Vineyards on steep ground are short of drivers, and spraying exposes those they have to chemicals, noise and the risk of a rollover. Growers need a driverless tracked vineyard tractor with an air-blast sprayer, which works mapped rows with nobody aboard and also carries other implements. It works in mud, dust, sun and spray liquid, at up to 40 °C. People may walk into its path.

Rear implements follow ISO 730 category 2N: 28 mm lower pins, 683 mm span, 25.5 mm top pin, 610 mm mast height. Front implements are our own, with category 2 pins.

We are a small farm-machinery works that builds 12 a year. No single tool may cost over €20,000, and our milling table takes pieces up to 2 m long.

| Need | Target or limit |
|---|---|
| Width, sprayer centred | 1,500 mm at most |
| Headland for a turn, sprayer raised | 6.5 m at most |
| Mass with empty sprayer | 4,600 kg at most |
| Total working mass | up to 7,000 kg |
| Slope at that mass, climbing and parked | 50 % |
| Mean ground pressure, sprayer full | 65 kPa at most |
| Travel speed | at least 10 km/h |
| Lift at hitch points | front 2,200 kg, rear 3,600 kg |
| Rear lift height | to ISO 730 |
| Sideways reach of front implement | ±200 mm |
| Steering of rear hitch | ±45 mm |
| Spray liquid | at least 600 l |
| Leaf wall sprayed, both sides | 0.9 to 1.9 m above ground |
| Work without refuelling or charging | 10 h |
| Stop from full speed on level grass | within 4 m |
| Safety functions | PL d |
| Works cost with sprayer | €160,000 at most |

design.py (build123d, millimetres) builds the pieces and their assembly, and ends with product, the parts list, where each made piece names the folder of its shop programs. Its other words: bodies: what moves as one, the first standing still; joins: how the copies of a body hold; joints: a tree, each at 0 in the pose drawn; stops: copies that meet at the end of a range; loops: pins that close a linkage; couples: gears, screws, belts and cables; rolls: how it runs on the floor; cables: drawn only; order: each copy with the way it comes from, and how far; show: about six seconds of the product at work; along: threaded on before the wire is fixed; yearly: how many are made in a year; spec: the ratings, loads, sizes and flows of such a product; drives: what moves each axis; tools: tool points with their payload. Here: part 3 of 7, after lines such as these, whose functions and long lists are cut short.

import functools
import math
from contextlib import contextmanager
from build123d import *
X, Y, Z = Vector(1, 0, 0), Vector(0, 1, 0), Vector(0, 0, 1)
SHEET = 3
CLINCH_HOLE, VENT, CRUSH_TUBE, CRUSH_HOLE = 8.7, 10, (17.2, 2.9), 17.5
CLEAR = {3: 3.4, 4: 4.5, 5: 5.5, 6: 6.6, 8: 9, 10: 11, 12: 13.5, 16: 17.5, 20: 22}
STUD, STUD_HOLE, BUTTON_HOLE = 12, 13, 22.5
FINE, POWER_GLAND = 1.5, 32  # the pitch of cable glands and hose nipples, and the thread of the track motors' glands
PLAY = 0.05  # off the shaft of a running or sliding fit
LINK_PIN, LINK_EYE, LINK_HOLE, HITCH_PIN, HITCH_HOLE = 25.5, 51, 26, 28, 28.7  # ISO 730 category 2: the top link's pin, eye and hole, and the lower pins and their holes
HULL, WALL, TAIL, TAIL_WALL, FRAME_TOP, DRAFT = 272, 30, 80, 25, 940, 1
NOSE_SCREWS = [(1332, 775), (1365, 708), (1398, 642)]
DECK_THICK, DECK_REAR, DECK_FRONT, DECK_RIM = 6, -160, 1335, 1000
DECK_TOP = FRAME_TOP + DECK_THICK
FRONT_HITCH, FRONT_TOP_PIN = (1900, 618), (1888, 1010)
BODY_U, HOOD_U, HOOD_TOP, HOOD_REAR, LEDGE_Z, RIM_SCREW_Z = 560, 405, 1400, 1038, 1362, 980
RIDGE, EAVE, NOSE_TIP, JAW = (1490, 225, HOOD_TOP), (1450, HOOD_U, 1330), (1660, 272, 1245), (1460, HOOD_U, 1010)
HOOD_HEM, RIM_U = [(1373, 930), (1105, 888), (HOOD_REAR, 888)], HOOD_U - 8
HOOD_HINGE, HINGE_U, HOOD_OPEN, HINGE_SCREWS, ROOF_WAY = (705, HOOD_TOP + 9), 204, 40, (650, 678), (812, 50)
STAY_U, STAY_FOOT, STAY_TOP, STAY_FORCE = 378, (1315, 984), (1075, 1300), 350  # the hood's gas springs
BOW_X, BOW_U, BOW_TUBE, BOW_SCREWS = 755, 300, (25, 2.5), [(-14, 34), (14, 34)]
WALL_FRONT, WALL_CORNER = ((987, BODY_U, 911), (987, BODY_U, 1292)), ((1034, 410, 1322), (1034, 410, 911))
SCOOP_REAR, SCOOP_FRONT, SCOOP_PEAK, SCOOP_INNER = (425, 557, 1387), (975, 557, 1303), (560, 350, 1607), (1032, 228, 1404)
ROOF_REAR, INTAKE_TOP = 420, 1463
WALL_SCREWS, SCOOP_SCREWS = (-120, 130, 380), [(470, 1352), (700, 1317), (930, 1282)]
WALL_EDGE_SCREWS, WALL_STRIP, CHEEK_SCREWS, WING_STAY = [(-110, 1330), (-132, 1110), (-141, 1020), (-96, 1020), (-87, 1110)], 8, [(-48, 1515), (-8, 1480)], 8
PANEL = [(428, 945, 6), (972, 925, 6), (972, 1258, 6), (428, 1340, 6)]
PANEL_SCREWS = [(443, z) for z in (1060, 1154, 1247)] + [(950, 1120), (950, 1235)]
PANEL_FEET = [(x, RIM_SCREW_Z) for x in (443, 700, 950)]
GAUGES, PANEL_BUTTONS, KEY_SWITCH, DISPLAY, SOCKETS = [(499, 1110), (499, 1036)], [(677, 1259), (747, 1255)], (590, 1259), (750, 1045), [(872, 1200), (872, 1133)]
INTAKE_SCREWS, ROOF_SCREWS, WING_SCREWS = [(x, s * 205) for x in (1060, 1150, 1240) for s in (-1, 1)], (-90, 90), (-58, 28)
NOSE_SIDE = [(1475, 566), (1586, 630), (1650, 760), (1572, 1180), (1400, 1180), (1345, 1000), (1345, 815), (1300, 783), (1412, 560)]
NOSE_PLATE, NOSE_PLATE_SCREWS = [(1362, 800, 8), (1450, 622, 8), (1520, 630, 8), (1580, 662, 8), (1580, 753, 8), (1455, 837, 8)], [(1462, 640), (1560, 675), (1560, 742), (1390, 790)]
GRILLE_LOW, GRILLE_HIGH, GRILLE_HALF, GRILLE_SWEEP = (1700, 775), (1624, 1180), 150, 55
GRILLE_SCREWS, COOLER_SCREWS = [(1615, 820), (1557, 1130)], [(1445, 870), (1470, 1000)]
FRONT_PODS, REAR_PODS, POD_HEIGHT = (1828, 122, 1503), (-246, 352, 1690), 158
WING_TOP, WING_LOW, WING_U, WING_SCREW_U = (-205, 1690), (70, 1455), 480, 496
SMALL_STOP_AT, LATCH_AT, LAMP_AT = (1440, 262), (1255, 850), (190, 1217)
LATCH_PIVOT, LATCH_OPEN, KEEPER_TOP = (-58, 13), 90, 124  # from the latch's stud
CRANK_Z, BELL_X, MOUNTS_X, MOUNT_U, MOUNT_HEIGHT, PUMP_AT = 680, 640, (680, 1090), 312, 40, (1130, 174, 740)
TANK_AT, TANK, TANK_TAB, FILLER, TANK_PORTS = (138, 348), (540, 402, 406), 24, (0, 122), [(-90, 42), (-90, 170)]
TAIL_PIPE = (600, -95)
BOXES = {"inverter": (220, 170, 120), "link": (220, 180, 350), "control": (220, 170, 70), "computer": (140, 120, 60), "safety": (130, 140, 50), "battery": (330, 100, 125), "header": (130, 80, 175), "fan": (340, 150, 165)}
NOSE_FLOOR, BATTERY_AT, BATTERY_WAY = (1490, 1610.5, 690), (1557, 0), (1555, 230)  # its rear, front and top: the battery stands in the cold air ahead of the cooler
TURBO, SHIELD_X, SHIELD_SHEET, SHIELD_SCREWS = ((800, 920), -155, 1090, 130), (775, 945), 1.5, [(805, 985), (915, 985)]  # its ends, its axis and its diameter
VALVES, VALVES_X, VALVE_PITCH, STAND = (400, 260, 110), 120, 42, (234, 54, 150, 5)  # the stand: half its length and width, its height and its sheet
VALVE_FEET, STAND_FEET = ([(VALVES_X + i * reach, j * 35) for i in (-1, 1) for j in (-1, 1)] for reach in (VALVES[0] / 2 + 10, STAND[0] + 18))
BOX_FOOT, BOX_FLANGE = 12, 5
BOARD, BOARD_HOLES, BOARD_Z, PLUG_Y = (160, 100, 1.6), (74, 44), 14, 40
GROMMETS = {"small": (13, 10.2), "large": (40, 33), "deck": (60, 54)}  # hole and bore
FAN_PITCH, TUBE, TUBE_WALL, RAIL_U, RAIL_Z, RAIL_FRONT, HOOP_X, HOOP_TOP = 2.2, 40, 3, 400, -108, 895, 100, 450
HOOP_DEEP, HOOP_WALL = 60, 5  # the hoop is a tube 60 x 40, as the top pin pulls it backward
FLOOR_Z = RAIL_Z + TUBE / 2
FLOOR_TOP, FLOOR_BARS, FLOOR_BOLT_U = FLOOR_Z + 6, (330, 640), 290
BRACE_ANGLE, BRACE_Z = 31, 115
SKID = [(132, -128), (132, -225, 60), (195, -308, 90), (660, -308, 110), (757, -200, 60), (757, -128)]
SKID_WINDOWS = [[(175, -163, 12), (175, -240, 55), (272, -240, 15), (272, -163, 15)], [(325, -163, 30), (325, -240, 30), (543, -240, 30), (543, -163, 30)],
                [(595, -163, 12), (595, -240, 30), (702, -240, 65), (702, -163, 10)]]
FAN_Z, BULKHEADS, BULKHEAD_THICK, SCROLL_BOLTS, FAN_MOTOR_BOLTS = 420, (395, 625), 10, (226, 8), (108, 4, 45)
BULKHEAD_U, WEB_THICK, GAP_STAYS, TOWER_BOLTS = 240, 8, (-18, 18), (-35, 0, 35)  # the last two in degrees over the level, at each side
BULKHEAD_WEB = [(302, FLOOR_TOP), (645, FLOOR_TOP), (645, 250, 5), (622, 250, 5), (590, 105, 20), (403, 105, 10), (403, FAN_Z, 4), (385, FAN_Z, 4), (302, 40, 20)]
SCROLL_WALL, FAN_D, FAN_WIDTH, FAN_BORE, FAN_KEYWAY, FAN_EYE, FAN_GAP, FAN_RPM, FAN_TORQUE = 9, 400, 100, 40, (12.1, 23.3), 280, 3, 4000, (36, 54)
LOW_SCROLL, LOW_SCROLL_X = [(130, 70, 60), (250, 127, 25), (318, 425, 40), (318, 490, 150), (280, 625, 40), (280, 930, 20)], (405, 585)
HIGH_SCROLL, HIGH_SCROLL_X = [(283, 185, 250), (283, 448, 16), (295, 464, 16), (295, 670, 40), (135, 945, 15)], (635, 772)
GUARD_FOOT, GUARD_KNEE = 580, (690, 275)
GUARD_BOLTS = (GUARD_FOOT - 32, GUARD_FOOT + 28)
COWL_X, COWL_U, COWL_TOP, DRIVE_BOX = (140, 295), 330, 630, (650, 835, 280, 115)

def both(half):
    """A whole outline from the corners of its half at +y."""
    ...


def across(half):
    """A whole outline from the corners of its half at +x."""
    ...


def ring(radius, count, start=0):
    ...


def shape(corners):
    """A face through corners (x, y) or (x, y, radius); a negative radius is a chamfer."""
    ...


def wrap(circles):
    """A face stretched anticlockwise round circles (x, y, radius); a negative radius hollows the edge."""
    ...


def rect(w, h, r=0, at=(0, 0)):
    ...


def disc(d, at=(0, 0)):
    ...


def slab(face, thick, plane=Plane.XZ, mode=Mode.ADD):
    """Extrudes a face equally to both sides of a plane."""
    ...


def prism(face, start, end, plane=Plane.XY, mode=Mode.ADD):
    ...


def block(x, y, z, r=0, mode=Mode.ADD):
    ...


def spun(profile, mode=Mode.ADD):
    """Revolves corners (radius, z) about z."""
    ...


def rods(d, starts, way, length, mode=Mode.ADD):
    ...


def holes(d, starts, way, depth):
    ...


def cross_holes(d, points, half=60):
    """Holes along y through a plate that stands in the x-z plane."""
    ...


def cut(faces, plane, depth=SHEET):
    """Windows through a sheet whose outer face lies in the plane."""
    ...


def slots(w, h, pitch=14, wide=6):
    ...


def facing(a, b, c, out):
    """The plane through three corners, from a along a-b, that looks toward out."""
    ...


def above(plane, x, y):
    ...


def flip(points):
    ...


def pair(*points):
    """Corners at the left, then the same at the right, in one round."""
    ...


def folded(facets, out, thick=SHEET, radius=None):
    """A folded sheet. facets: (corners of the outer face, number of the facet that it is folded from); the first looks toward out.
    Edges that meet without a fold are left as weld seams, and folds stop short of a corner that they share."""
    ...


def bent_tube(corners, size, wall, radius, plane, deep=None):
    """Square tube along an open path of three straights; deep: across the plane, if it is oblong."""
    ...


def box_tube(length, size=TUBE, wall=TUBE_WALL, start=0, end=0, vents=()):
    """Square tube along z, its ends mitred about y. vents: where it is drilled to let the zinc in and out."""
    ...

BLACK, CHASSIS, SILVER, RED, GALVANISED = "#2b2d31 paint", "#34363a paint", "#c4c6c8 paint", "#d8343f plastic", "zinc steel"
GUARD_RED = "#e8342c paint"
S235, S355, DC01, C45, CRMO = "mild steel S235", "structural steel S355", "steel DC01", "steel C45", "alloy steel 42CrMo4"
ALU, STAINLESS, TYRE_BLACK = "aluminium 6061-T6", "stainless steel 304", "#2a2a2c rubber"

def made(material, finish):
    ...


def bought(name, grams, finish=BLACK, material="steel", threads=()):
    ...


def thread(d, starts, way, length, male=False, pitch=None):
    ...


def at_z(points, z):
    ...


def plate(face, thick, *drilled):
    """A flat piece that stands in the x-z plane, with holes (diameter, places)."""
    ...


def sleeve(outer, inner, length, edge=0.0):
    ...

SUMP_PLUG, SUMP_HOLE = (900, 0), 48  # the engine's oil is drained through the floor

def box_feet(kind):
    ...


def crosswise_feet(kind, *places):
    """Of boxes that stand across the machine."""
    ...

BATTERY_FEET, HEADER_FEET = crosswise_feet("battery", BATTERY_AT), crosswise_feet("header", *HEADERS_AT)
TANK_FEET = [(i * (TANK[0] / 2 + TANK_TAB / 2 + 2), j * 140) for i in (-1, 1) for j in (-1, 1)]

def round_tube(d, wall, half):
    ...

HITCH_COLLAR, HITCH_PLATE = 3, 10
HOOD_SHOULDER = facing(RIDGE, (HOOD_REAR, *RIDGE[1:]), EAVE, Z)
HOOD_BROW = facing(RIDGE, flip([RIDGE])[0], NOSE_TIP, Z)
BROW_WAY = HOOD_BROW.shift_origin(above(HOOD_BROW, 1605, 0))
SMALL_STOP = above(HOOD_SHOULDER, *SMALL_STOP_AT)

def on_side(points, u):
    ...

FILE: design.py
@made(DC01, BLACK)
def make_hood():
    ridge_rear, eave_rear, lip = (HOOD_REAR, *RIDGE[1:]), (HOOD_REAR, *EAVE[1:]), (NOSE_TIP[0], 235, 1188)
    facets = [(pair(ridge_rear, RIDGE), None), (pair(RIDGE, NOSE_TIP), 0), (pair(NOSE_TIP, lip), 1)]
    for turn in (list, flip):
        n = len(facets)
        facets += [(turn([ridge_rear, RIDGE, EAVE, eave_rear]), 0), (turn([eave_rear, EAVE, JAW, *on_side(HOOD_HEM, HOOD_U)]), n), (turn([EAVE, NOSE_TIP, JAW]), n + 1), (turn([RIDGE, NOSE_TIP, EAVE]), 1)]
    with BuildPart() as p:
        add(folded(facets, Z))
        holes(CLINCH_HOLE, [(x, y, HOOD_TOP) for x, y in INTAKE_SCREWS], -Z, SHEET)
        holes(STUD_HOLE, [(NOSE_TIP[0], s * LAMP_AT[0], LAMP_AT[1]) for s in (-1, 1)], -X, SHEET)
        cut([rect(130, 250, 20, (1165, 0))], Plane.XY.offset(HOOD_TOP))  # to the air intake
        cut([disc(GROMMETS["large"][0])], BROW_WAY)  # the sensor arm's cables
        for s in (-1, 1):
            holes(CLEAR[6], on_side([STAY_TOP], s * HOOD_U), Y * -s, SHEET)
            n = HOOD_SHOULDER.z_dir
            holes(BUTTON_HOLE, [Vector(SMALL_STOP[0], s * SMALL_STOP[1], SMALL_STOP[2]) + Vector(n.X, s * n.Y, n.Z)], Vector(-n.X, -s * n.Y, -n.Z), SHEET + 2)
    return p.part


WALL_END = facing(WALL_FRONT[0], WALL_CORNER[1], WALL_FRONT[1], X)
WALL_VENT = WALL_END.shift_origin(((WALL_FRONT[0][0] + WALL_CORNER[1][0]) / 2, (BODY_U + WALL_CORNER[1][1]) / 2, 1112))
HATCH_AT = (696, 1135)
FILLER_AT = (TANK_AT[0] + FILLER[0], TANK_AT[1] + FILLER[1])


@made(DC01, BLACK)
def make_left_wall():
    ledge = on_side([(398, LEDGE_Z), (-135, LEDGE_Z)], BODY_U)
    wall = [(-178, BODY_U, 962), *WALL_FRONT, *on_side([(420, 1379), (420, LEDGE_Z - 12), (410, LEDGE_Z - 12)], BODY_U), *ledge]
    with BuildPart() as p:
        add(folded([(wall, None), ([*WALL_FRONT, *WALL_CORNER], 0), ([*ledge, *on_side([(-135, LEDGE_Z), (398, LEDGE_Z)], 405)], 0)], Y))
        prism(shape([(462, 1004, 8), (930, 1004, 8), (930, 1262, 8), (462, 1318, 8)]), -BODY_U - 1, SHEET + 1 - BODY_U, Plane.XZ, Mode.SUBTRACT)
        cut([rect(104, 310, 6)], WALL_VENT)
        holes(CLEAR[6], on_side([*((x, RIM_SCREW_Z) for x in WALL_SCREWS), *WALL_EDGE_SCREWS, *PANEL_FEET, *SCOOP_SCREWS], BODY_U), -Y, SHEET)
        holes(CLINCH_HOLE, on_side(PANEL_SCREWS, BODY_U), -Y, SHEET)
        holes(92, at_z([FILLER_AT], LEDGE_Z), -Z, SHEET)
        holes(CLINCH_HOLE, [(x, WING_SCREW_U, LEDGE_Z) for x in WING_SCREWS], -Z, SHEET)
    return p.part


@made(DC01, BLACK)
def make_right_wall():
    return mirror(make_left_wall(), Plane.XZ)


@made(STAINLESS, "#8d9194 steel")
def make_wall_grille():
    with BuildPart() as p:
        prism(rect(124, 326, 4) - slots(92, 296, 10, 3), 0, 1.5)
    return p.part


@made(DC01, BLACK)
def make_left_scoop():
    top = facing(SCOOP_FRONT, SCOOP_PEAK, SCOOP_INNER, Z)
    shoulder, eave = above(top, 577, 460), above(top, SCOOP_INNER[0], HOOD_U)
    back = facing(SCOOP_REAR, shoulder, SCOOP_PEAK, Z)
    drop = lambda c: (c[0], c[1], c[2] - 48)
    with BuildPart() as p:
        add(folded([([SCOOP_REAR, SCOOP_FRONT, shoulder], None), ([SCOOP_FRONT, eave, SCOOP_INNER, SCOOP_PEAK, shoulder], 0), ([SCOOP_REAR, SCOOP_FRONT, drop(SCOOP_FRONT), drop(SCOOP_REAR)], 0),
                    ([SCOOP_REAR, shoulder, SCOOP_PEAK, above(back, SCOOP_REAR[0], 400)], 0), ([SCOOP_PEAK, SCOOP_INNER, (SCOOP_REAR[0], 300, SCOOP_INNER[2])], 1)], (0, 1, 1)))
        holes(CLINCH_HOLE, on_side(SCOOP_SCREWS, SCOOP_REAR[1]), -Y, SHEET)
    return p.part


@made(DC01, BLACK)
def make_right_scoop():
    return mirror(make_left_scoop(), Plane.XZ)


@made(DC01, BLACK)
def make_control_panel():
    vents = [(478 + 14 * i + 7 * (j % 2), 1160 + 14 * j) for j in range(11) for i in range(4)]
    return plate(shape(PANEL), SHEET, (CLEAR[6], PANEL_SCREWS + PANEL_FEET), (STUD_HOLE, [*GAUGES, DISPLAY]), (BUTTON_HOLE, [*PANEL_BUTTONS, KEY_SWITCH, *SOCKETS]), (8.5, vents))


@made(DC01, BLACK)
def make_hatch():
    return plate(shape(PANEL) - rect(448, 236, 8, HATCH_AT), SHEET, (CLEAR[6], PANEL_SCREWS + PANEL_FEET))


@made(STAINLESS, "#8d9194 steel")
def make_hatch_grille():
    with BuildPart() as p:
        prism(rect(460, 248, 10) - [Pos(k * 222, 0) * f for k in (-0.5, 0.5) for f in slots(210, 226, 10, 3)], 0, 1.5)
    return p.part


HINGE_NUTS, BOW_FOOT = [(x, s * HINGE_U) for x in HINGE_SCREWS for s in (-1, 1)], 6
ROOF_BOW = (across([(BOW_U, DECK_TOP + BOW_FOOT), (BOW_U, HOOD_TOP - SHEET - BOW_TUBE[0] / 2)]), *BOW_TUBE, 75, Plane.YZ.offset(BOW_X))


@made(S235, BLACK)
def make_roof_bow():
    """It carries the roof at the hood's hinges"""
    return bent_tube(*ROOF_BOW)


@made(S235, BLACK)
def make_bow_foot():
    with BuildPart() as p:
        prism(rect(50, 66, 6, (0, 14)), 0, BOW_FOOT)
        holes(CLEAR[6], at_z(BOW_SCREWS, 0), Z, BOW_FOOT)
    return p.part


@made(DC01, BLACK)
def make_roof():
    x, top, foot = ROOF_REAR, HOOD_TOP, DECK_TOP + SHEET
    with BuildPart() as p:
        add(folded([(pair((x, 142, top), (x, 312, top), (HOOD_REAR - 2, 221, top)), None), (pair((x, 142, top), (x, 142, foot)), 0), (pair((x, 142, foot), (x - 32, 142, foot)), 1)], Z))
        cut([rect(200, 300, 20, (0, 1160))], Plane(origin=(x, 0, 0), x_dir=-Y, z_dir=-X))  # hoses and cables
        holes(CLINCH_HOLE, at_z(HINGE_NUTS, top), -Z, SHEET)
        holes(GROMMETS["deck"][0], at_z([ROOF_WAY], top), -Z, SHEET)  # the hood's cables rise into the intake here, near its hinge
        holes(84, at_z([TAIL_PIPE], top), -Z, SHEET)  # the exhaust ends flush here
        holes(CLEAR[6], [(x - 20, y, foot) for y in ROOF_SCREWS], -Z, SHEET)
    return p.part


@made(DC01, BLACK)
def make_intake():
    """Screwed to the hood, it reaches back over the roof to the hinges."""
    z = HOOD_TOP + SHEET
    rear, front, rear_foot, front_foot = (735, 150, INTAKE_TOP), (1293, 150, INTAKE_TOP), (715, 186, z), (1272, 186, z)
    mouth = pair(front, front_foot)
    facets = [(pair(rear, front), None), (pair(rear, rear_foot), 0), (mouth, 0)]
    for turn in (list, flip):
        facets += [(turn([rear, front, front_foot, rear_foot]), 0), (turn([rear_foot, front_foot, (1272, 218, z), (715, 218, z)]), len(facets))]
    face = facing(*mouth[:3], X)
    with BuildPart() as p:
        add(folded(facets, Z))
        cut(slots(270, 30, 11, 6), Plane(origin=(Vector(front) + Vector(front_foot)) / 2 - Y * 168, x_dir=Y, z_dir=face.z_dir))
        holes(CLEAR[6], at_z(INTAKE_SCREWS, z), -Z, SHEET)
    return p.part


NOSE_U = HULL + SHEET


@made(DC01, CHASSIS)
def make_nose():
    cheek = on_side(NOSE_SIDE, NOSE_U)
    with BuildPart() as p:
        add(folded([(pair(*cheek[:2]), None), (pair(*cheek[1:3]), 0), (cheek, 0), (flip(cheek), 0)], -Z))
        for s in (-1, 1):
            holes(CLEAR[8], on_side(NOSE_SCREWS + COOLER_SCREWS, s * NOSE_U), Y * -s, SHEET)
            holes(CLEAR[6], on_side(GRILLE_SCREWS, s * NOSE_U), Y * -s, SHEET)
            holes(CLINCH_HOLE, on_side(NOSE_PLATE_SCREWS, s * NOSE_U), Y * -s, SHEET)
    return p.part


@made(DC01, CHASSIS)
def make_nose_plate():
    return plate(shape(NOSE_PLATE), SHEET, (CLEAR[6], NOSE_PLATE_SCREWS))


@made(STAINLESS, "#8d9194 steel")
def make_nose_grille():
    edge = lambda back, u: [(x - back, u, z) for x, z in (GRILLE_LOW, GRILLE_HIGH)]
    middle, outer, flange = edge(0, GRILLE_HALF), edge(GRILLE_SWEEP, HULL), edge(GRILLE_SWEEP + 40, HULL)
    facets = [(pair(*middle), None)]
    for turn in (list, flip):
        facets += [(turn(middle + outer[::-1]), 0), (turn(outer + flange[::-1]), len(facets))]
    with BuildPart() as p:
        add(folded(facets, X))
        for corners, wide in ((facets[0][0], 274), (facets[1][0], 100), (facets[3][0], 100)):
            face = facing(*corners[:3], X)
            cut(slots(wide, 372, 11.5, 8), Plane(sum(map(Vector, corners), Vector()) / 4, x_dir=face.y_dir, z_dir=face.z_dir))
        for s in (-1, 1):
            holes(CLINCH_HOLE, on_side(GRILLE_SCREWS, s * HULL), Y * -s, SHEET)
    return p.part


ARM_TOP, ARM_FRONT, ARM_CHIN, ARM_ROOT, ARM_LEAN = FRONT_PODS[2], 1872, 1450, (75, 1250), 18.5
on_brow = lambda x: (x, above(HOOD_BROW, x, 0)[2] + 0.1)
ARM_BACK, ARM_CAMERA = [on_brow(1552), (1580, 1385), (1745, ARM_TOP), (ARM_FRONT, ARM_TOP), (ARM_FRONT, ARM_CHIN)], (1768, 1412)
FRONT_JUNCTION, JUNCTION = (1780, 0, ARM_TOP), (50, 110, 36)
up_cheek = lambda x, z: (x, (z - ARM_ROOT[1]) / math.cos(math.radians(ARM_LEAN)))


@made(DC01, BLACK)
def make_sensor_arm():
    corners = [(x, ARM_ROOT[0] - SHEET - 1.2 + (z - ARM_ROOT[1]) * math.tan(math.radians(ARM_LEAN)), z) for x, z in ARM_BACK]
    with BuildPart() as p:
        add(folded([(pair(*corners[k:k + 2]), k - 1 if k else None) for k in range(len(corners) - 1)], -X))
        holes(STUD_HOLE, [FRONT_JUNCTION, *((FRONT_PODS[0], s * FRONT_PODS[1], ARM_TOP) for s in (-1, 1))], -Z, SHEET)
        holes(STUD_HOLE, [(ARM_FRONT, 0, (ARM_TOP + ARM_CHIN) / 2 - 4)], -X, SHEET)
    return p.part


@made(DC01, BLACK)
def make_sensor_cheek():
    return plate(shape([up_cheek(*c) for c in (*ARM_BACK, (1700, 1275), on_brow(1652))]), SHEET, (STUD_HOLE, [up_cheek(*ARM_CAMERA)]))


WING = Plane(((WING_TOP[0] + WING_LOW[0]) / 2, 0, (WING_TOP[1] + WING_LOW[1]) / 2), x_dir=Y, z_dir=(WING_TOP[1] - WING_LOW[1], 0, WING_LOW[0] - WING_TOP[0]))  # its y runs up the slope
WING_VENT, CONSOLE, CONSOLE_STOP, GNSS_U = (304, -5), (140, 165, 28), 85, 432
WING_CAMERA, REAR_JUNCTION, REAR_CAMERA, CAMERA_WAY = (-172, 1612), (REAR_PODS[0], 110, WING_TOP[1]), (-284, 0, WING_TOP[1] + 38), (-226, 0, WING_TOP[1])
RECEIVER_AT, HORN_AT, RECEIVER, HORN = (REAR_PODS[0], -110, WING_TOP[1]), (REAR_PODS[0], -230, WING_TOP[1]), (60, 110, 36), (64, 40)  # under the wing


@made(DC01, BLACK)
def make_sensor_wing():
    foot = LEDGE_Z + SHEET
    top, low, lip, tail = on_side([WING_TOP, WING_LOW, (40, 1420), (-290, WING_TOP[1])], WING_U)
    sole = on_side([(40, foot), (-70, foot)], WING_U)
    cheek = [top, low, lip, *sole, *on_side([(-62, 1500), (-232, 1645)], WING_U)]
    facets = [(pair(top, low), None), (pair(top, tail), 0), (pair(low, lip), 0)]
    for turn in (list, flip):
        facets += [(turn(cheek), 0), (turn(sole + [(x, u + 36, z) for x, u, z in sole[::-1]]), len(facets))]
    with BuildPart() as p:
        add(folded(facets, Z))
        cut([rect(236, 230, 5, (s * WING_VENT[0], WING_VENT[1])) for s in (-1, 1)] + [rect(180, 220, 15)], WING)
        holes(STUD_HOLE, [(REAR_PODS[0], s * u, WING_TOP[1]) for s in (-1, 1) for u in (REAR_PODS[1], GNSS_U)], -Z, SHEET)
        holes(STUD_HOLE, [REAR_JUNCTION, CAMERA_WAY, RECEIVER_AT, HORN_AT], -Z, SHEET)
        holes(CLEAR[6], [(x, s * WING_SCREW_U, foot) for x in WING_SCREWS for s in (-1, 1)], -Z, SHEET)
        for s in (-1, 1):
            holes(STUD_HOLE, [(WING_CAMERA[0], s * WING_U, WING_CAMERA[1])], Y * -s, SHEET)
            holes(CLEAR[6], on_side(CHEEK_SCREWS, s * WING_U), Y * -s, SHEET)
    return p.part


@made(S235, BLACK)
def make_wing_stay():
    """Behind each cheek, it stiffens the neck."""
    return plate(wrap([(*CHEEK_SCREWS[0], 14), (-40, 1395, 14), (5, 1395, 14), (*CHEEK_SCREWS[1], 14)]), WING_STAY, (6, CHEEK_SCREWS))


@made(DC01, BLACK)
def make_camera_bracket():
    """It turns the middle camera to the rear."""
    x, _, z = REAR_CAMERA
    edge = lambda x, z: (x, 34, z)
    knee = edge(x, WING_TOP[1])
    with BuildPart() as p:
        add(folded([(pair(edge(x, z + 26), knee), None), (pair(knee, edge(x + 30, WING_TOP[1])), 0)], -X))
        holes(STUD_HOLE, [REAR_CAMERA], X, SHEET)
    return p.part


@made(STAINLESS, "#6c6f72 steel")
def make_wing_grille():
    with BuildPart() as p:
        prism(rect(256, 250, 6) - slots(220, 200, 46, 14), 0, 1.5)
    return p.part


@made(DC01, BLACK)
def make_console():
    w, h, high = CONSOLE
    top = [(-w, -h + 40, high), (w, -h + 40, high), (w, h, high), (-w, h, high)]
    down = lambda a, b: ([a, b, (*b[:2], 0), (*a[:2], 0)], 0)
    with BuildPart() as p:
        add(folded([(top, None), *(down(a, b) for a, b in zip(top, top[1:] + top[:1]))], Z))
        holes(BUTTON_HOLE, [(0, CONSOLE_STOP, high)], -Z, SHEET)
        holes(STUD_HOLE, [(0, -30, high)], -Z, SHEET)
    return p.part


# ================================================================ sensors and fittings: each stands on z = 0 with a hollow stud behind the panel
STUD_THREAD, BUTTON_THREAD = thread(STUD, [(0, 0, 0)], -Z, 14, True), thread(22, [(0, 0, 0)], -Z, 16, True)


def with_stud(profile, d=STUD):
    with BuildPart() as p:
        spun([(0, 0), *profile, (0, profile[-1][1])])
        rods(d, [(0, 0, 0)], -Z, 14 if d == STUD else 16)
    return p.part


def boxed(w, h, high, r, d=STUD, lens=0):
    with BuildPart() as p:
        prism(rect(w, h, r), 0, high)
        rods(d, [(0, 0, 0)], -Z, 14 if d == STUD else 16)
        if lens:
            rods(lens, [(0, 0, high)], Z, 5)
    return p.part


@bought("multiband antenna pod, Wi-Fi and 4G, M12 stud", 260, "white plastic", "ASA", STUD_THREAD)
def make_antenna_pod():
    with BuildPart() as p:
        for z, w, h in ((0, 64, 56), (22, 52, 44), (POD_HEIGHT, 38, 28)):
            with BuildSketch(Plane.XY.offset(z)):
                RectangleRounded(w, h, 10)
        loft(ruled=True)
        rods(STUD, [(0, 0, 0)], -Z, 14)
    return p.part


@bought("RTK satellite antenna 5 V, M12 stud", 220, "white plastic", "ASA", STUD_THREAD)
def make_satellite_antenna():
    return with_stud([(42, 0), (42, 10), (34, 20), (18, 26)])


@bought("side camera with radar, 24 V 6 W, M12 stud", 380, "#d9dadb plastic", "PC", STUD_THREAD)
def make_side_camera():
    return boxed(128, 52, 24, 5, lens=26)


@bought("safety camera with radar, SIL 2, 24 V 8 W, M12 stud", 420, "black plastic", "PC", STUD_THREAD)
def make_safety_camera():
    return boxed(44, 60, 40, 6, lens=28)


@bought("safety radar for persons, SIL 2 and PL d, field 100 x 30 degrees to 9 m, 0.1 s, CANopen Safety, 24 V 3 W, IP 67, M12 stud", 350, "#b9bbbd plastic", "PA6", STUD_THREAD)
def make_safety_radar():
    """It looks along x."""
    with BuildPart() as p:
        add(boxed(44, 64, 66, 6))
        prism(rect(50, 44, 6, (0, 39)), 22, 25, Plane.YZ)  # its window
    return p.part


@bought("sensor junction box, 24 V, with terminals for Ethernet, CAN, safety pairs and antenna leads, M12 stud", 240, "black plastic", "PA6", STUD_THREAD)
def make_junction_box():
    return boxed(*JUNCTION, 6)


@bought("radio control receiver with built-in antenna and its hand-held transmitter, PL d stop, CANopen Safety, 24 V 3 W, IP 67, M12 stud", 350, "black plastic", "PA6", STUD_THREAD)
def make_radio_receiver():
    return boxed(*RECEIVER, 6)


@bought("warning horn 24 V 6 W, 102 dB, IP 67, M12 stud", 180, "black plastic", "PA6", STUD_THREAD)
def make_horn():
    """It sounds, and the work lamps flash, before the machine or its sprayer starts by itself."""
    d, high = HORN
    return with_stud([(d / 2, 0), (d / 2, high, -4)])


@bought("LED work lamp 24 V 12 W, M12 stud", 300, "aluminium", "aluminium", STUD_THREAD)
def make_work_lamp():
    return with_stud([(13, 0), (13, 8), (19, 12), (19, 62, -3)])


@bought("pressure gauge 63 mm, 250 bar, M12 stud", 210, "#e4e4e2 plastic", "stainless steel", STUD_THREAD)
def make_gauge():
    with BuildPart() as p:
        spun([(0, -14), (STUD / 2, -14), (STUD / 2, 0), (34, 0), (34, 14, -2), (29, 14), (29, 11), (0, 11)])
    return p.part


@bought("CAN display 4.3 inch, 24 V 4 W, M12 stud", 320, "#dfe2d8 plastic", "PC", STUD_THREAD)
def make_display():
    return boxed(102, 76, 12, 5)


LATCH = "over-centre hood latch with spring-loaded lever and weld-on keeper, M12 stud"


@bought(LATCH, 130, "zinc steel", "steel", STUD_THREAD)
def make_hood_latch():
    """y runs up the side of the machine."""
    y, z = LATCH_PIVOT
    with BuildPart() as p:
        block((-15, 15), (y - 17, 30), (0, 4), 3)
        for s in (-1, 1):
            block(sorted((s * 11.2, s * 15)), (y - 14, y + 12), (0, z + 8))
        rods(6, [(-15, y, z)], X, 30)
        block((-15, 15), (y - 17, y - 12), (0, z + 16))  # the open lever lies on this
        block((-8, 8), (8, 26), (0, z + 7))  # and the shut one on this
        rods(STUD, [(0, 0, 0)], -Z, 14)
    return p.part


@bought(LATCH, 190, "zinc steel")
def make_latch_lever():
    """Its toggle and loop are drawn as one lever"""
    (y, z), top = LATCH_PIVOT, KEEPER_TOP + 0.2
    with BuildPart() as p:
        prism(shape([(y, z), (y + 8, z), (y + 8, z + 7), (top, z + 7), (top, z - 4), (top + 7, z - 4), (top + 7, z + 12, 4), (y, z + 12)]), -11, 11, Plane.YZ)
        rods(16, [(-11, y, z)], X, 22)
        block((-17, 17), (44, 70), (z + 7, z + 16), 4)  # grip
        holes(6.1, [(-11, y, z)], X, 22)
    return p.part


@bought(LATCH, 40, "zinc steel")
def make_latch_keeper():
    with BuildPart() as p:
        block((-13, 13), (KEEPER_TOP - 22, KEEPER_TOP), (HOOD_U - RIM_U - SHEET, LATCH_PIVOT[1] + 5), 2)
    return p.part


HINGE = "steel hinge 130 x 28 with an 8 mm pin, one leaf to weld on"


@bought(HINGE, 110, "zinc steel")
def make_hinge_foot():
    """The pin is the y axis."""
    x, low = HOOD_HINGE[0], HOOD_TOP - HOOD_HINGE[1]
    with BuildPart() as p:
        block((HINGE_SCREWS[0] - x - 10, -10), (-14, 14), (low, low + 4))
        for s in (-1, 1):
            slab(shape([(-16, low), (8, low), (8, 8, 7.9), (-8, 8, 7.9), (-16, low + 4)]), 6.8, Plane.XZ.offset(s * 10.6))
        rods(8, [(0, -14, 0)], Y, 28)
        holes(CLEAR[6], [(at - x, 0, low) for at in HINGE_SCREWS], Z, 4)
    return p.part


@bought(HINGE, 70, "zinc steel")
def make_hinge_leaf():
    low = HOOD_TOP + SHEET - HOOD_HINGE[1]
    with BuildPart() as p:
        slab(shape([(0, low), (65, low), (65, low + 5), (0, 8)]), 14)
        rods(16, [(0, -7, 0)], Y, 14)
        cross_holes(8.1, [(0, 0)])
    return p.part


def swung(at, angle):
    """Where a place on the hood goes as it opens."""
    return Vector(HOOD_HINGE) + (Vector(at) - Vector(HOOD_HINGE)).rotate(Axis.Z, angle)


STAY_SHUT = math.dist(STAY_FOOT, STAY_TOP)
STAY_STROKE = (swung(STAY_TOP, HOOD_OPEN) - Vector(STAY_FOOT)).length - STAY_SHUT
STAY = f"gas spring 8/18, {STAY_FORCE} N, stroke 250, with friction lock and two M6 studs"


def stay_eye(way):
    slab(wrap([(0, 0, 9), (0, way * 16, 4)]), 10)
    cross_holes(8.1, [(0, 0)])


@bought(STAY, 240)
def make_stay_barrel():
    """z runs from the hood to the deck."""
    end = 70 + STAY_STROKE
    with BuildPart() as p:
        stay_eye(1)
        spun([(0, 16), (9, 16, -2), (9, end + 25, -1), (4.05, end + 25), (4.05, end), (8, end), (8, 45), (0, 45)])
    return p.part


@bought(STAY, 130, "chrome")
def make_stay_rod():
    piston = 70 - STAY_SHUT
    with BuildPart() as p:
        stay_eye(-1)
        spun([(0, piston - 12), (7.95, piston - 12), (7.95, piston), (4, piston), (4, -12), (0, -12)])
    return p.part


def stay_stud(reach):
    with BuildPart() as p:
        spun([(0, -8), (7, -8), (7, -5.2), (4, -5.2), (4, 5.2), (8, 5.2), (8, reach), (0, reach)])
        holes(6, [(0, 0, reach)], -Z, 9)
    return p.part


STUD_REACH = {"Stay foot": RIM_U - DECK_THICK - STAY_U, "Stay head": HOOD_U - SHEET - STAY_U}


@bought(STAY, 20, "zinc steel", threads=thread(6, [(0, 0, STUD_REACH["Stay foot"])], -Z, 9))
def make_stay_foot():
    return stay_stud(STUD_REACH["Stay foot"])


@bought(STAY, 35, "zinc steel", threads=thread(6, [(0, 0, STUD_REACH["Stay head"])], -Z, 9))
def make_stay_head():
    return stay_stud(STUD_REACH["Stay head"])


COUPLING_THREAD = thread(32, [(0, 0, 0)], -Z, 18, True, FINE)


def coupling(d, tail):
    """The socket with the implement's plug in it, drawn as one"""
    r = d / 2
    with BuildPart() as p:
        spun([(0, -36), (tail / 2, -36, -1), (tail / 2, -18), (r, -18), (r, 0), (r + 6, 0), (r + 6, 5), (r + 2, 5), (r + 2, 30), (r + 6, 30), (r + 6, 52, -2), (r, 52), (tail / 2 + 1, 80), (0, 80)])
    return p.part


@bought("dry-break hose coupling DN 20, 25 bar, for a bulkhead, M32; it parts when it is pulled", 520, "stainless steel", STAINLESS, COUPLING_THREAD)
def make_hose_coupling():
    return coupling(32, 28)


@bought("implement connector 780 V 63 A with interlock loop and CAN pair, M32; it parts when it is pulled", 280, "#f07818 plastic", "PA6", COUPLING_THREAD)
def make_power_coupling():
    return coupling(32, 22)


@bought("implement connector for CAN, enable lines and 24 V, M32; it parts when it is pulled", 160, "black plastic", "PA6", COUPLING_THREAD)
def make_bus_coupling():
    return coupling(32, 18)


@bought("connector for the stop circuit's two channels and the radars' safety bus, with a bridging cap for work without an implement, M22", 70, "#f7cf1b plastic", "PA6", thread(22, [(0, 0, 0)], -Z, 18, True))
def make_stop_coupling():
    return coupling(22, 18)


@bought("panel nut M32 x 1.5", 18, "black plastic", "PA6", thread(32, [(0, 0, 0)], Z, 7, pitch=FINE))
def make_coupling_nut():
    with BuildPart() as p:
        prism(shape(ring(23, 6)) - disc(32), 0, 7)
    return p.part


@bought("emergency stop button 22 mm, two break contacts, 24 V", 70, "#d8232f plastic", "PA6", BUTTON_THREAD)
def make_stop_button():
    return with_stud([(14, 0), (14, 22), (20, 24), (20, 40, -5)], 22)


@bought("push button 22 mm, 24 V", 40, "chrome", "stainless steel", BUTTON_THREAD)
def make_push_button():
    return with_stud([(14, 0), (14, 4, -1), (9, 4), (9, 7)], 22)


@bought("key switch 22 mm, 24 V 30 A", 90, "chrome", "zinc", BUTTON_THREAD)
def make_key_switch():
    return with_stud([(20, 0), (20, 8, -2), (11, 8), (11, 18)], 22)


@bought("service socket with flap, 22 mm, CAN and 24 V", 80, "black plastic", "PA6", BUTTON_THREAD)
def make_service_socket():
    with BuildPart() as p:
        add(boxed(84, 46, 7, 5, 22))
        for s in (-1, 1):  # two flaps, each on its hinge
            prism(rect(36, 34, 5, (s * 20, -3)), 7, 14)
            rods(7, [(s * 20 - 14, 16, 9)], X, 28)
    return p.part


@bought("panel nut M22 x 1.5", 12, "black plastic", "PA6", thread(22, [(0, 0, 0)], Z, 7))
def make_panel_nut():
    with BuildPart() as p:
        prism(shape(ring(16.5, 6)) - disc(22), 0, 7)
    return p.part


@bought("heavy-duty emergency stop, 90 mm mushroom, two break contacts, 24 V, M20 stud", 650, "#e0303a plastic", "PA6", thread(20, [(0, 0, 0)], -Z, 30, True))
def make_large_stop():
    with BuildPart() as p:
        spun([(0, -30), (10, -30), (10, 0), (36, 0), (36, 60), (43, 70), (43, 122, -4), (30, 126), (30, 142), (44, 146), (44, 178, 10), (0, 178)])
    return p.part


# ================================================================ power unit, tanks and electrics
ENGINE_FEET = [(x, s * MOUNT_U, DECK_TOP + MOUNT_HEIGHT) for x in MOUNTS_X for s in (-1, 1)]
BLOCK_U = 130
BELL_CIRCLE = (190.5, 12, 15)  # SAE 4 flywheel housing: pilot 361.95, twelve bolts on 381
BELL_BOLTS = [(BELL_X, y, CRANK_Z + z) for y, z in ring(*BELL_CIRCLE)]
PUMP_PILOT, PUMP_BOLTS = 82.55, [(0, 0, s * 53.2) for s in (-1, 1)]  # SAE A pad: pilot 82.55, two bolts 106.4 apart


@bought("diesel engine, four cylinders, 3.3 l, turbocharged, 55 kW, with 24 V starter, alternator, stop input, air cleaner, heat-shielded particulate filter and tail pipe with rain flap", 335000, "#4b5663 paint", "cast iron",
        [*thread(10, BELL_BOLTS, X, 22), *thread(8, on_side(SHIELD_SCREWS, -BLOCK_U), Y, 16), *thread(10, [(PUMP_AT[0], s * PUMP_AT[1], PUMP_AT[2] + z) for s in (-1, 1) for _, _, z in PUMP_BOLTS], X, 22)])
def make_engine():
    with BuildPart() as p:
        prism(shape(across([(110, 440, 20), (BLOCK_U, 600, 20), (BLOCK_U, 1040, 10), (100, 1060, 10), (100, 1180, 30)])), 720, 1230, Plane.YZ)  # sump, block and head
        rods(404, [(BELL_X, 0, CRANK_Z)], X, 80)
        holes(361.95, [(BELL_X, 0, CRANK_Z)], X, 8)
        holes(10, BELL_BOLTS, X, 22)
        block((PUMP_AT[0], 1200), (-220, 220), (PUMP_AT[2] - 68, PUMP_AT[2] + 68), 4)  # gear case with the pump pads
        holes(PUMP_PILOT, [(PUMP_AT[0], s * PUMP_AT[1], PUMP_AT[2]) for s in (-1, 1)], X, 7)
        holes(10, [(PUMP_AT[0], s * PUMP_AT[1], PUMP_AT[2] + z) for s in (-1, 1) for _, _, z in PUMP_BOLTS], X, 22)
        for x in MOUNTS_X:
            block((x - 40, x + 45), (-MOUNT_U - 30, MOUNT_U + 30), (ENGINE_FEET[0][2], ENGINE_FEET[0][2] + 16), 12)
        holes(CLEAR[12], ENGINE_FEET, Z, 16)
        block((1230, 1262), (-100, 100), (620, 1040), 14)  # the belt's cover
        prism(shape(ring(14, 6)).moved(Pos(*SUMP_PLUG)), 428, 440)
        rods(180, [(560, TAIL_PIPE[1], 1255)], X, 430)  # particulate filter
        prism(disc(60, TAIL_PIPE) - disc(56, TAIL_PIPE), 1320, HOOD_TOP)
        rods(150, [(900, 115, 1240)], X, 330)  # air cleaner
        (start, end), y, z, d = TURBO
        rods(d, [(start, y, z)], X, end - start)  # turbocharger
        holes(8, on_side(SHIELD_SCREWS, -BLOCK_U), Y, 16)
        rods(110, [(720, 165, 790)], X, 210)  # starter
    return p.part


@made(STAINLESS, "stainless steel")
def make_turbo_shield():
    """Under and beside the turbocharger, up to the particulate filter's own shield"""
    _, y, z, d = TURBO
    block_side, low, outer = -BLOCK_U - SHIELD_SHEET, z - d / 2 - 13, y - d / 2 - 15
    rows = [(block_side, SHIELD_SCREWS[0][1] - 15), (block_side, low), (outer, low), (outer, z + 75), (outer + 45, z + 120)]
    facets = [([(SHIELD_X[0], *a), (SHIELD_X[1], *a), (SHIELD_X[1], *b), (SHIELD_X[0], *b)], k - 1 if k else None) for k, (a, b) in enumerate(zip(rows, rows[1:]))]
    with BuildPart() as p:
        add(folded(facets, -Y, SHIELD_SHEET, 2))
        holes(CLEAR[8], on_side(SHIELD_SCREWS, block_side), Y, SHIELD_SHEET)
    return p.part


@bought("liquid-cooled permanent-magnet generator 780 V 55 kW, SAE 4, with torsional coupling", 105000, "aluminium", "aluminium")
def make_generator():
    with BuildPart() as p:
        spun([(0, -7), (180.9, -7), (180.9, 0), (202, 0), (202, 15), (172, 15), (172, 190, -15), (0, 190)])
        holes(CLEAR[10], at_z(ring(*BELL_CIRCLE), 0), Z, 15)
    return p.part


def pump(length):
    with BuildPart() as p:
        prism(wrap([(0, -53.2, 12), (0, 0, 42), (0, 53.2, 12), (0, 0, 42)]), 0, 14)
        prism(rect(84, 84, 20), 14, length)
        rods(PUMP_PILOT - PLAY, [(0, 0, 0)], -Z, 6)
        holes(CLEAR[10], [(0, z, 0) for _, _, z in PUMP_BOLTS], Z, 14)
    return p.part


@bought("gear pump 25 cm3, 60 l/min at 200 bar, SAE A", 5200, "aluminium", "aluminium")
def make_pressure_pump():
    return pump(140)


@bought("coolant pump, 40 l/min at 4 bar, SAE A", 3600, "aluminium", "aluminium")
def make_coolant_pump():
    return pump(110)


@bought("engine mount, rubber 70 x 40, M12", 520, "black rubber", "rubber NR", [*thread(12, [(0, 0, 0)], -Z, 22, True), *thread(12, [(0, 0, MOUNT_HEIGHT)], -Z, 16)])
def make_engine_mount():
    with BuildPart() as p:
        spun([(0, -22), (6, -22), (6, 0), (35, 0), (35, 4), (31, 20), (35, MOUNT_HEIGHT - 4), (35, MOUNT_HEIGHT), (0, MOUNT_HEIGHT)])
        holes(12, [(0, 0, MOUNT_HEIGHT)], -Z, 16)
    return p.part

COOLER_X, COOLER_Z, COOLER_FAN, BAFFLE_SCREWS = (1400, 1500), (745, 1165), 400, [(x, s * 235) for x in (1425, 1480) for s in (-1, 1)]


@bought("cooler pack for water, charge air, electronics and oil, 45 kW, with cowl, finger guard and electric fan 780 V 1.2 kW, 1.2 m3/s", 42000, "aluminium", "aluminium",
        [*(t for s in (-1, 1) for t in thread(8, on_side(COOLER_SCREWS, s * HULL), Y * -s, 16)), *thread(6, at_z(BAFFLE_SCREWS + HEADER_FEET, COOLER_Z[1]), -Z, 12)])
def make_cooler_pack():
    r = COOLER_FAN / 2
    with BuildPart() as p:
        block(COOLER_X, (-HULL, HULL), COOLER_Z, 6)
        rings = [(a + k, deep) for a in range(70, int(r) - 5, 12) for k, deep in ((0, 85), (0, 80), (8, 80), (8, 85))]  # of the guard
        add(Solid.revolve(Plane.XZ * shape([(0, 0), (r + 8, 0), (r + 4, 85), *rings[::-1], (60, 85), (60, 110, -6), (0, 110)]), 360, Axis.Z).moved(Plane((COOLER_X[0], 0, sum(COOLER_Z) / 2), z_dir=-X).location))
        for s in (-1, 1):
            holes(8, on_side(COOLER_SCREWS, s * HULL), Y * -s, 16)
        holes(6, at_z(BAFFLE_SCREWS + HEADER_FEET, COOLER_Z[1]), -Z, 12)
    return p.part


@made(DC01, BLACK)
def make_cooler_baffle():
    """Shuts the room between grille and cooler, so that the fan draws no air from the engine's bay"""
    front = GRILLE_HIGH[0] - 6
    with BuildPart() as p:
        prism(shape(both([(COOLER_X[0] + 8, HULL - 4, 5), (front - GRILLE_SWEEP, HULL - 4), (front, GRILLE_HALF - 2)])), COOLER_Z[1], COOLER_Z[1] + SHEET)
        holes(CLEAR[6], at_z(BAFFLE_SCREWS + HEADER_FEET, COOLER_Z[1]), Z, SHEET)
    return p.part


@made(DC01, CHASSIS)
def make_nose_floor():
    """Shuts that room from below, and carries the battery"""
    rear, front, top = NOSE_FLOOR
    knee = (rear, HULL, top - SHEET)
    with BuildPart() as p:
        add(folded([(pair((front, HULL, top - SHEET), knee), None), (pair(knee, (rear, HULL, COOLER_Z[0] - 1)), 0)], -Z))
        holes(CLINCH_HOLE, at_z(BATTERY_FEET, top), -Z, SHEET)
        holes(GROMMETS["large"][0], at_z([BATTERY_WAY], top), -Z, SHEET)
    return p.part


@made(S235, BLACK)
def make_tank_trough():
    x, y, high = TANK[0] / 2 + TANK_TAB, TANK[1] / 2, TANK[2]
    with BuildPart() as p:
        add(folded([(pair((-x, y, 0), (x, y, 0)), None), ([(-x, y, 0), (x, y, 0), (x, y, high), (-x, y, high)], 0)], -Z))
        holes(CLEAR[6], at_z(TANK_FEET, 0), Z, SHEET)
    return p.part


@made(S235, BLACK)
def make_tank_wall():
    return plate(rect(TANK[0], TANK[2] - SHEET, 0, (0, (TANK[2] + SHEET) / 2)), SHEET)


@made(S235, BLACK)
def make_wall_strip():
    """Welded on a tank, it takes the screws at the side wall's rear edge."""
    return plate(wrap([(*at, 14) for at in (WALL_EDGE_SCREWS[0], *WALL_EDGE_SCREWS[2:])]), WALL_STRIP, (6, WALL_EDGE_SCREWS))


@made(S235, BLACK)
def make_tank_lid():
    x, y, high = TANK[0] / 2, TANK[1] / 2 - SHEET, TANK[2]
    ends = [(pair((s * x, y, high), (s * x, y, 2 * SHEET), (s * x, y - SHEET, SHEET)), 0) for s in (-1, 1)]
    with BuildPart() as p:
        add(folded([(pair((-x, y, high), (x, y, high)), None), *ends], Z))
        holes(60, [(0, FILLER[1], high)], -Z, SHEET)
        for s in (-1, 1):
            for d, at in zip((32, 22), TANK_PORTS):
                holes(d, [(s * x, *at)], X * -s, SHEET)  # suction below and return above; at the far end, drain and level plug
    return p.part


@bought("weld-on filler neck with vented cap", 600, "zinc steel")
def make_filler():
    with BuildPart() as p:
        spun([(30, 0), (36, 0), (36, 62), (43, 62), (43, 96, -5), (0, 96), (0, 90), (30, 90)])
        holes(16, at_z(ring(47, 10), 68), Z, 28)  # the cap's grip
    return p.part


@bought("weld-on hose stub 19 mm", 60, "steel")
def make_hose_stub():
    return sleeve(30, 20, 18, 1)


@bought("weld-on suction stub 32 mm with strainer", 80, "steel")
def make_suction_stub():
    return sleeve(42, 32, 18, 1)


@bought("return oil filter 10 um, 90 l/min, spin-on, with weld-on head and bypass", 1500, "#3b3e42 paint")
def make_oil_filter():
    """Its can stands upright, along x."""
    with BuildPart() as p:
        spun([(10, 0), (17, 0), (17, 22), (10, 22)])
        block((-22, 22), (-34, 34), (20, 96), 8)
        rods(76, [(22, 0, 58)], X, 130)
    return p.part


@bought("weld-on boss with screw plug", 130, "steel")
def make_drain_plug():
    with BuildPart() as p:
        spun([(0, 0), (21, 0), (21, 10), (11, 10), (11, 18), (0, 18)])
    return p.part


def unit_box(kind, fins=0):
    w, d, high = BOXES[kind]
    with BuildPart() as p:
        prism(rect(w + 4 * BOX_FOOT - 6, d, 6), 0, BOX_FLANGE)
        prism(rect(w, d, 8), BOX_FLANGE, high)
        holes(CLEAR[6], at_z(box_feet(kind), 0), Z, BOX_FLANGE)
        for k in range(fins):
            block((-w / 2 - 1, w / 2 + 1), ((k - fins / 2 + 0.25) * 18, (k - fins / 2 + 0.75) * 18), (high - 14, high), mode=Mode.SUBTRACT)
    return p.part


@bought("liquid-cooled servo inverter 780 V, 60 A, 120 A peak, with safe torque off, safe stop and safely limited speed, and its own 24 V supply for the brake", 8500, "aluminium", "aluminium")
def make_inverter():
    return unit_box("inverter", 7)


@bought("DC link unit 780 V 160 A: rectifier, precharge, contactors, braking chopper and liquid-cooled resistor, insulation monitor, safety relay, fused outlets", 24000, "aluminium", "aluminium")
def make_link_unit():
    return unit_box("link", 7)


@bought("navigation computer 24 V 30 W with RTK receiver, inertial unit and modem; sealed and fanless, for engine bays up to 85 C", 1400, "aluminium", "aluminium")
def make_computer():
    return unit_box("computer", 5)


@bought("safety controller for mobile machines, SIL 2 and PL d, CANopen Safety, two relay outputs, 24 V 8 W; sealed, for engine bays up to 85 C", 1100, "#f7cf1b paint", "aluminium")
def make_safety_controller():
    return unit_box("safety")


@bought("coolant header tank 1.6 l with 1 bar filler cap, level switch, fill and vent stubs", 450, "white plastic", "PA6")
def make_header_tank():
    """Filled to 1 l, its level is the highest point of its circuit."""
    high = BOXES["header"][2]
    with BuildPart() as p:
        add(unit_box("header"))
        spun([(0, high), (20, high), (20, high + 8), (28, high + 8), (28, high + 22, -3), (0, high + 22)])
    return p.part


@bought("LiFePO4 starter battery 24 V 30 Ah with protection circuit, thermistor, 400 A starter fuse and 15 A control fuse", 7000, "black plastic", "PP")
def make_battery():
    return unit_box("battery")


STAND_TOP = DECK_TOP + STAND[2]


@bought("proportional oil valve block, eight CAN sections 42 wide, each with a 24 V 0.3 A enable coil, the two lifts' with a float position that pilots their load-holding valves open, 60 l/min, inlet section with relief at 200 bar", 34000, "zinc steel")
def make_valve_block():
    """The work ports look down, to the deck's ways."""
    length, wide, high = VALVES
    with BuildPart() as p:
        block((-length / 2 - 20, length / 2 + 20), (-50, 50), (0, 8), 6)
        for start, end in ((-length / 2, -4 * VALVE_PITCH - 0.5), (4 * VALVE_PITCH + 0.5, length / 2)):
            block((start, end), (-70, 70), (0, high), 4)
        for k in range(-4, 4):
            span = (k * VALVE_PITCH + 0.5, (k + 1) * VALVE_PITCH - 0.5)
            block(span, (-wide / 2, wide / 2), (8, 62), 3)
            block(span, (-70, 70), (62, high), 3)
        holes(CLEAR[6], [(x - VALVES_X, y, 0) for x, y in VALVE_FEET], Z, 8)
    return p.part


@made(S235, CHASSIS)
def make_valve_stand():
    """It bridges the swing cylinder"""
    half, wide, high, thick = STAND
    rows = [(half, high), (half, thick), (half + 30, thick)]
    facets = [(pair((-half, wide, high), (half, wide, high)), None)]
    for s in (-1, 1):
        for k, ((a, b), (c, d)) in enumerate(zip(rows, rows[1:])):
            facets.append((pair((s * a, wide, b), (s * c, wide, d)), len(facets) - 1 if k else 0))
    with BuildPart() as p:
        add(folded(facets, Z, thick))
        holes(6, [(x - VALVES_X, y, high) for x, y in VALVE_FEET], -Z, thick)
        holes(CLEAR[6], [(x - VALVES_X, y, 0) for x, y in STAND_FEET], Z, thick)
    return p.part


BOARD_POSTS = [(i * BOARD_HOLES[0], j * BOARD_HOLES[1]) for i in (-1, 1) for j in (-1, 1)]
LID_SCREWS = [(i * (BOXES["control"][0] / 2 - 9), j * (BOXES["control"][1] / 2 - 9)) for i in (-1, 1) for j in (-1, 1)]
CASE_WAYS, CASE_WAY_Z = (-45, -15, 15, 45), 52


@bought("sealed aluminium enclosure 220 x 170 x 70, IP 67, with cable glands", 1100, "aluminium", "aluminium",
        [*thread(3, at_z(BOARD_POSTS, BOARD_Z), -Z, 9), *thread(4, at_z(LID_SCREWS, BOXES["control"][2]), -Z, 12)])
def make_control_case():
    w, d, high = BOXES["control"]
    with BuildPart() as p:
        add(unit_box("control"))
        prism(rect(w - 8, d - 8, 4) - [disc(26, at) for at in LID_SCREWS], 4, high, mode=Mode.SUBTRACT)
        rods(7, at_z(BOARD_POSTS, 4), Z, BOARD_Z - 4)
        holes(3, at_z(BOARD_POSTS, BOARD_Z), -Z, 9)
        holes(4, at_z(LID_SCREWS, high), -Z, 12)
        holes(13, [(x, d / 2, CASE_WAY_Z) for x in CASE_WAYS], -Y, 5)
    return p.part


@bought("lid with gasket for the enclosure 220 x 170", 420, "aluminium", "aluminium")
def make_control_lid():
    with BuildPart() as p:
        prism(rect(*BOXES["control"][:2], 8), 0, 4)
        holes(CLEAR[4], at_z(LID_SCREWS, 0), Z, 4)
    return p.part


@made("FR4", "green")
def make_valve_board():
    with BuildPart() as p:
        prism(rect(*BOARD[:2]), 0, BOARD[2])
        holes(3.2, at_z(BOARD_POSTS, 0), Z, BOARD[2])
    return p.part


# ================================================================ fan unit: x forward from its lower hitch pins
HOOP_BACK, HOOP_FRONT, HITCH_U = HOOP_X - HOOP_DEEP / 2, HOOP_X + HOOP_DEEP / 2, RAIL_U + TUBE / 2
FAN_TOP_PIN = tuple(Vector(FRONT_TOP_PIN[0] - FRONT_HITCH[0], FRONT_TOP_PIN[1] - FRONT_HITCH[1]).rotate(Axis.Z, -FAN_PITCH))[:2]
BRACE_RUN = (BRACE_Z - FLOOR_Z) / math.sin(math.radians(BRACE_ANGLE))
GUARD_LEAN = math.degrees(math.atan2(GUARD_KNEE[0] - GUARD_FOOT, GUARD_KNEE[1] - FLOOR_Z))


def fan_circle(bolts):
    return [(y, FAN_Z + z) for y, z in ring(*bolts)]


FAN_RAIL = ([(HOOP_FRONT, -RAIL_U), (RAIL_FRONT, -RAIL_U), (RAIL_FRONT, RAIL_U), (HOOP_FRONT, RAIL_U)], TUBE, TUBE_WALL, 120, Plane.XY.offset(RAIL_Z))
FAN_HOOP = (across([(RAIL_U, RAIL_Z - TUBE / 2), (RAIL_U, HOOP_TOP)]), TUBE, HOOP_WALL, 190, Plane.YZ.offset(HOOP_X), HOOP_DEEP)


@made(S235, GALVANISED)
def make_crush_sleeve():
    """Welded through a tube, it takes a bolt's clamping force"""
    return round_tube(*CRUSH_TUBE, TUBE / 2)


@made(S235, GUARD_RED)
def make_guard_sleeve():
    return round_tube(*CRUSH_TUBE, TUBE / 2)


@made(S355, GALVANISED)
def make_fan_rail():
    with BuildPart() as p:
        add(bent_tube(*FAN_RAIL))
        cross_holes(CRUSH_HOLE, [(x, RAIL_Z) for x in GUARD_BOLTS], 450)
        holes(CRUSH_HOLE, at_z(POST_FOOT_BOLTS, RAIL_Z - TUBE), Z, 2 * TUBE)
        holes(VENT, [(HOOP_FRONT + 20, s * RAIL_U, RAIL_Z - TUBE) for s in (-1, 1)], Z, 2 * TUBE)
    return p.part


@made(S355, GALVANISED)
def make_fan_hoop():
    return bent_tube(*FAN_HOOP)


@made(S235, GALVANISED)
def make_fan_brace():
    return box_tube(BRACE_RUN, start=BRACE_ANGLE, end=BRACE_ANGLE - 90, vents=(30, BRACE_RUN - 50))


@made(S235, GALVANISED)
def make_fan_hitch_plate():
    return plate(shape([(-28, -138, 12), (HOOP_FRONT - 5, -138, 4), (HOOP_FRONT - 5, 42, 4), (-28, 42, 20)]), HITCH_PLATE, (20.5, [(0, 0), (4, -48), (-6, -92)]))


@made(S235, GALVANISED)
def make_fan_top_lug():
    """Its slot takes up what the two welded frames differ by."""
    x, z = FAN_TOP_PIN
    face = shape([(x - 34, z - 38, 30), (HOOP_FRONT - 6, z - 20, 10), (HOOP_FRONT - 6, HOOP_TOP - TUBE / 2), (HOOP_BACK, HOOP_TOP - TUBE / 2), (HOOP_BACK, HOOP_TOP + 15), (x - 34, z + 40, 30)])
    return plate(face - wrap([(x, z + k * 5, LINK_HOLE / 2) for k in (-1, 1)]), HITCH_PLATE)


@made(S235, GALVANISED)
def make_skid():
    return plate(shape(SKID) - [shape(w) for w in SKID_WINDOWS], 6)


COWL_SCREWS = [(x, s * (COWL_U + 22)) for x in (COWL_X[0] + 25, COWL_X[1] - 25) for s in (-1, 1)]
DRIVE_BOX_SCREWS = [(x, s * (DRIVE_BOX[2] + 22)) for x in (DRIVE_BOX[0] + 25, DRIVE_BOX[1] - 45) for s in (-1, 1)]
FAN_INVERTER_AT = (742, 0)
FAN_INVERTER_FEET = crosswise_feet("fan", FAN_INVERTER_AT)


@made(S355, GALVANISED)
def make_fan_floor():
    inner, front = RAIL_U - TUBE / 2 - 2, RAIL_FRONT - TUBE / 2 - 5
    with BuildPart() as p:
        prism(shape(both([(HOOP_FRONT + 5, inner), (front, inner, 100)])), FLOOR_Z, FLOOR_TOP)
        holes(CLEAR[10], [(x, s * FLOOR_BOLT_U, FLOOR_Z) for x in FLOOR_BARS for s in (-1, 1)], Z, FLOOR_TOP - FLOOR_Z)
        holes(6, at_z(COWL_SCREWS + DRIVE_BOX_SCREWS + FAN_INVERTER_FEET, FLOOR_Z), Z, FLOOR_TOP - FLOOR_Z)
    return p.part


@made(S235, GALVANISED)
def make_floor_bar():
    length = 2 * RAIL_U - TUBE
    with BuildPart() as p:
        add(box_tube(length, vents=(20, length - 20)))
        holes(CRUSH_HOLE, [(-TUBE, 0, length / 2 + s * FLOOR_BOLT_U) for s in (-1, 1)], X, 2 * TUBE)
    return p.part


def at_sides(angles):
    """Places on the scrolls' bolt circle, at both sides."""
    return [(s * SCROLL_BOLTS[0] * math.cos(math.radians(a)), FAN_Z + SCROLL_BOLTS[0] * math.sin(math.radians(a))) for s in (-1, 1) for a in angles]


def bulkhead(bore, *drilled):
    with BuildPart() as p:
        prism(shape(across([(BULKHEAD_U, FLOOR_TOP, 5), (BULKHEAD_U, FAN_Z + BULKHEAD_U, BULKHEAD_U - 1)])) - disc(bore, (0, FAN_Z)), 0, BULKHEAD_THICK, Plane.YZ)
        for d, points in drilled:
            holes(d, [(0, y, z) for y, z in points], X, BULKHEAD_THICK)
    return p.part


@made(S235, GALVANISED)
def make_motor_bulkhead():
    return bulkhead(180.4, (5, fan_circle(SCROLL_BOLTS)), (10, fan_circle(FAN_MOTOR_BOLTS)))


@made(S235, GALVANISED)
def make_tower_bulkhead():
    return bulkhead(72, (8, at_sides(TOWER_BOLTS)))


@made(S235, GALVANISED)
def make_bulkhead_web():
    """One at each side stays the motor's bulkhead and ties it to the tower's"""
    return plate(shape(BULKHEAD_WEB), WEB_THICK)


def saddle(x0, x1, u, top, bevel, foot, floor=FLOOR_TOP):
    """The facets of a cover that stands on a floor on two feet."""
    z = floor + SHEET
    rows = [(u - bevel[0], top), (u, top - bevel[1]), (u, z), (u + foot, z)]
    facets = [(pair((x0, *rows[0]), (x1, *rows[0])), None)]
    for turn in (list, flip):
        for k, (a, b) in enumerate(zip(rows, rows[1:])):
            facets.append((turn([(x0, *a), (x1, *a), (x1, *b), (x0, *b)]), len(facets) - 1 if k else 0))
    return facets


COWL_VENT = ((COWL_X[0] + COWL_X[1]) / 2 - 8, 385)


@made(DC01, GALVANISED)
def make_motor_cowl():
    with BuildPart() as p:
        add(folded(saddle(*COWL_X, COWL_U, COWL_TOP, (190, 45), 36), Z))
        for s in (-1, 1):
            cut(slots(64, 330, 10, 5), Plane((COWL_VENT[0], s * COWL_U, COWL_VENT[1]), x_dir=X, z_dir=Y * s))
        holes(CLEAR[6], at_z(COWL_SCREWS, FLOOR_TOP), Z, SHEET)
    return p.part


DRIVE_BOX_WAYS = [("large", (712, -25)), ("large", (772, -25)), ("small", (712, 35)), ("small", (772, 35))]  # at the right: to the motor, from the supply, resolver and control


@made(DC01, BLACK)
def make_drive_cover():
    x0, x1, u, top = DRIVE_BOX
    facets = saddle(x0, x1, u, top, (70, 40), 36)
    front = [(x1, u - 70, top), (x1, u, top - 40), (x1, u, FLOOR_TOP + SHEET)]
    with BuildPart() as p:
        add(folded([*facets, (pair(*front), 0)], Z))
        holes(CLEAR[6], at_z(DRIVE_BOX_SCREWS, FLOOR_TOP), Z, SHEET)
        for size, (x, z) in DRIVE_BOX_WAYS:
            holes(GROMMETS[size][0], [(x, -u, z)], Y, SHEET)
    return p.part


@bought("air-cooled inverter 780 V 15 kW, 25 A, 38 A peak, with its own fan, resolver input, CAN and enable input, IP 66", 9000, "aluminium", "aluminium")
def make_fan_inverter():
    return unit_box("fan", 6)


FAN_MOTOR = "fan servo motor with resolver, 780 V 15 kW, {} Nm, {} Nm peak, {} rpm, long keyed shaft".format(*FAN_TORQUE, FAN_RPM)
GUARD_THICK = 2
FAN_SEATS = [end - SCROLL_WALL - GUARD_THICK - FAN_GAP - FAN_WIDTH / 2 for _, end in (LOW_SCROLL_X, HIGH_SCROLL_X)]  # each wheel's shroud runs close to the eye
FAN_SHOULDER, FAN_END = FAN_SEATS[0] - FAN_WIDTH / 2 - BULKHEADS[0], FAN_SEATS[1] + FAN_WIDTH / 2 - BULKHEADS[0]


@bought(FAN_MOTOR, 46000, "aluminium", "aluminium")
def make_fan_motor():
    with BuildPart() as p:
        spun([(25.05, 4), (89.9, 4), (89.9, 0), (125, 0), (125, -14), (95, -14), (95, -52), (118, -58), (118, -255, -12), (0, -255), (0, -235), (60.5, -235), (60.5, -59.8), (25.05, -59.8)])
        holes(CLEAR[10], at_z(ring(*FAN_MOTOR_BOLTS), 0), -Z, 14)
    return p.part
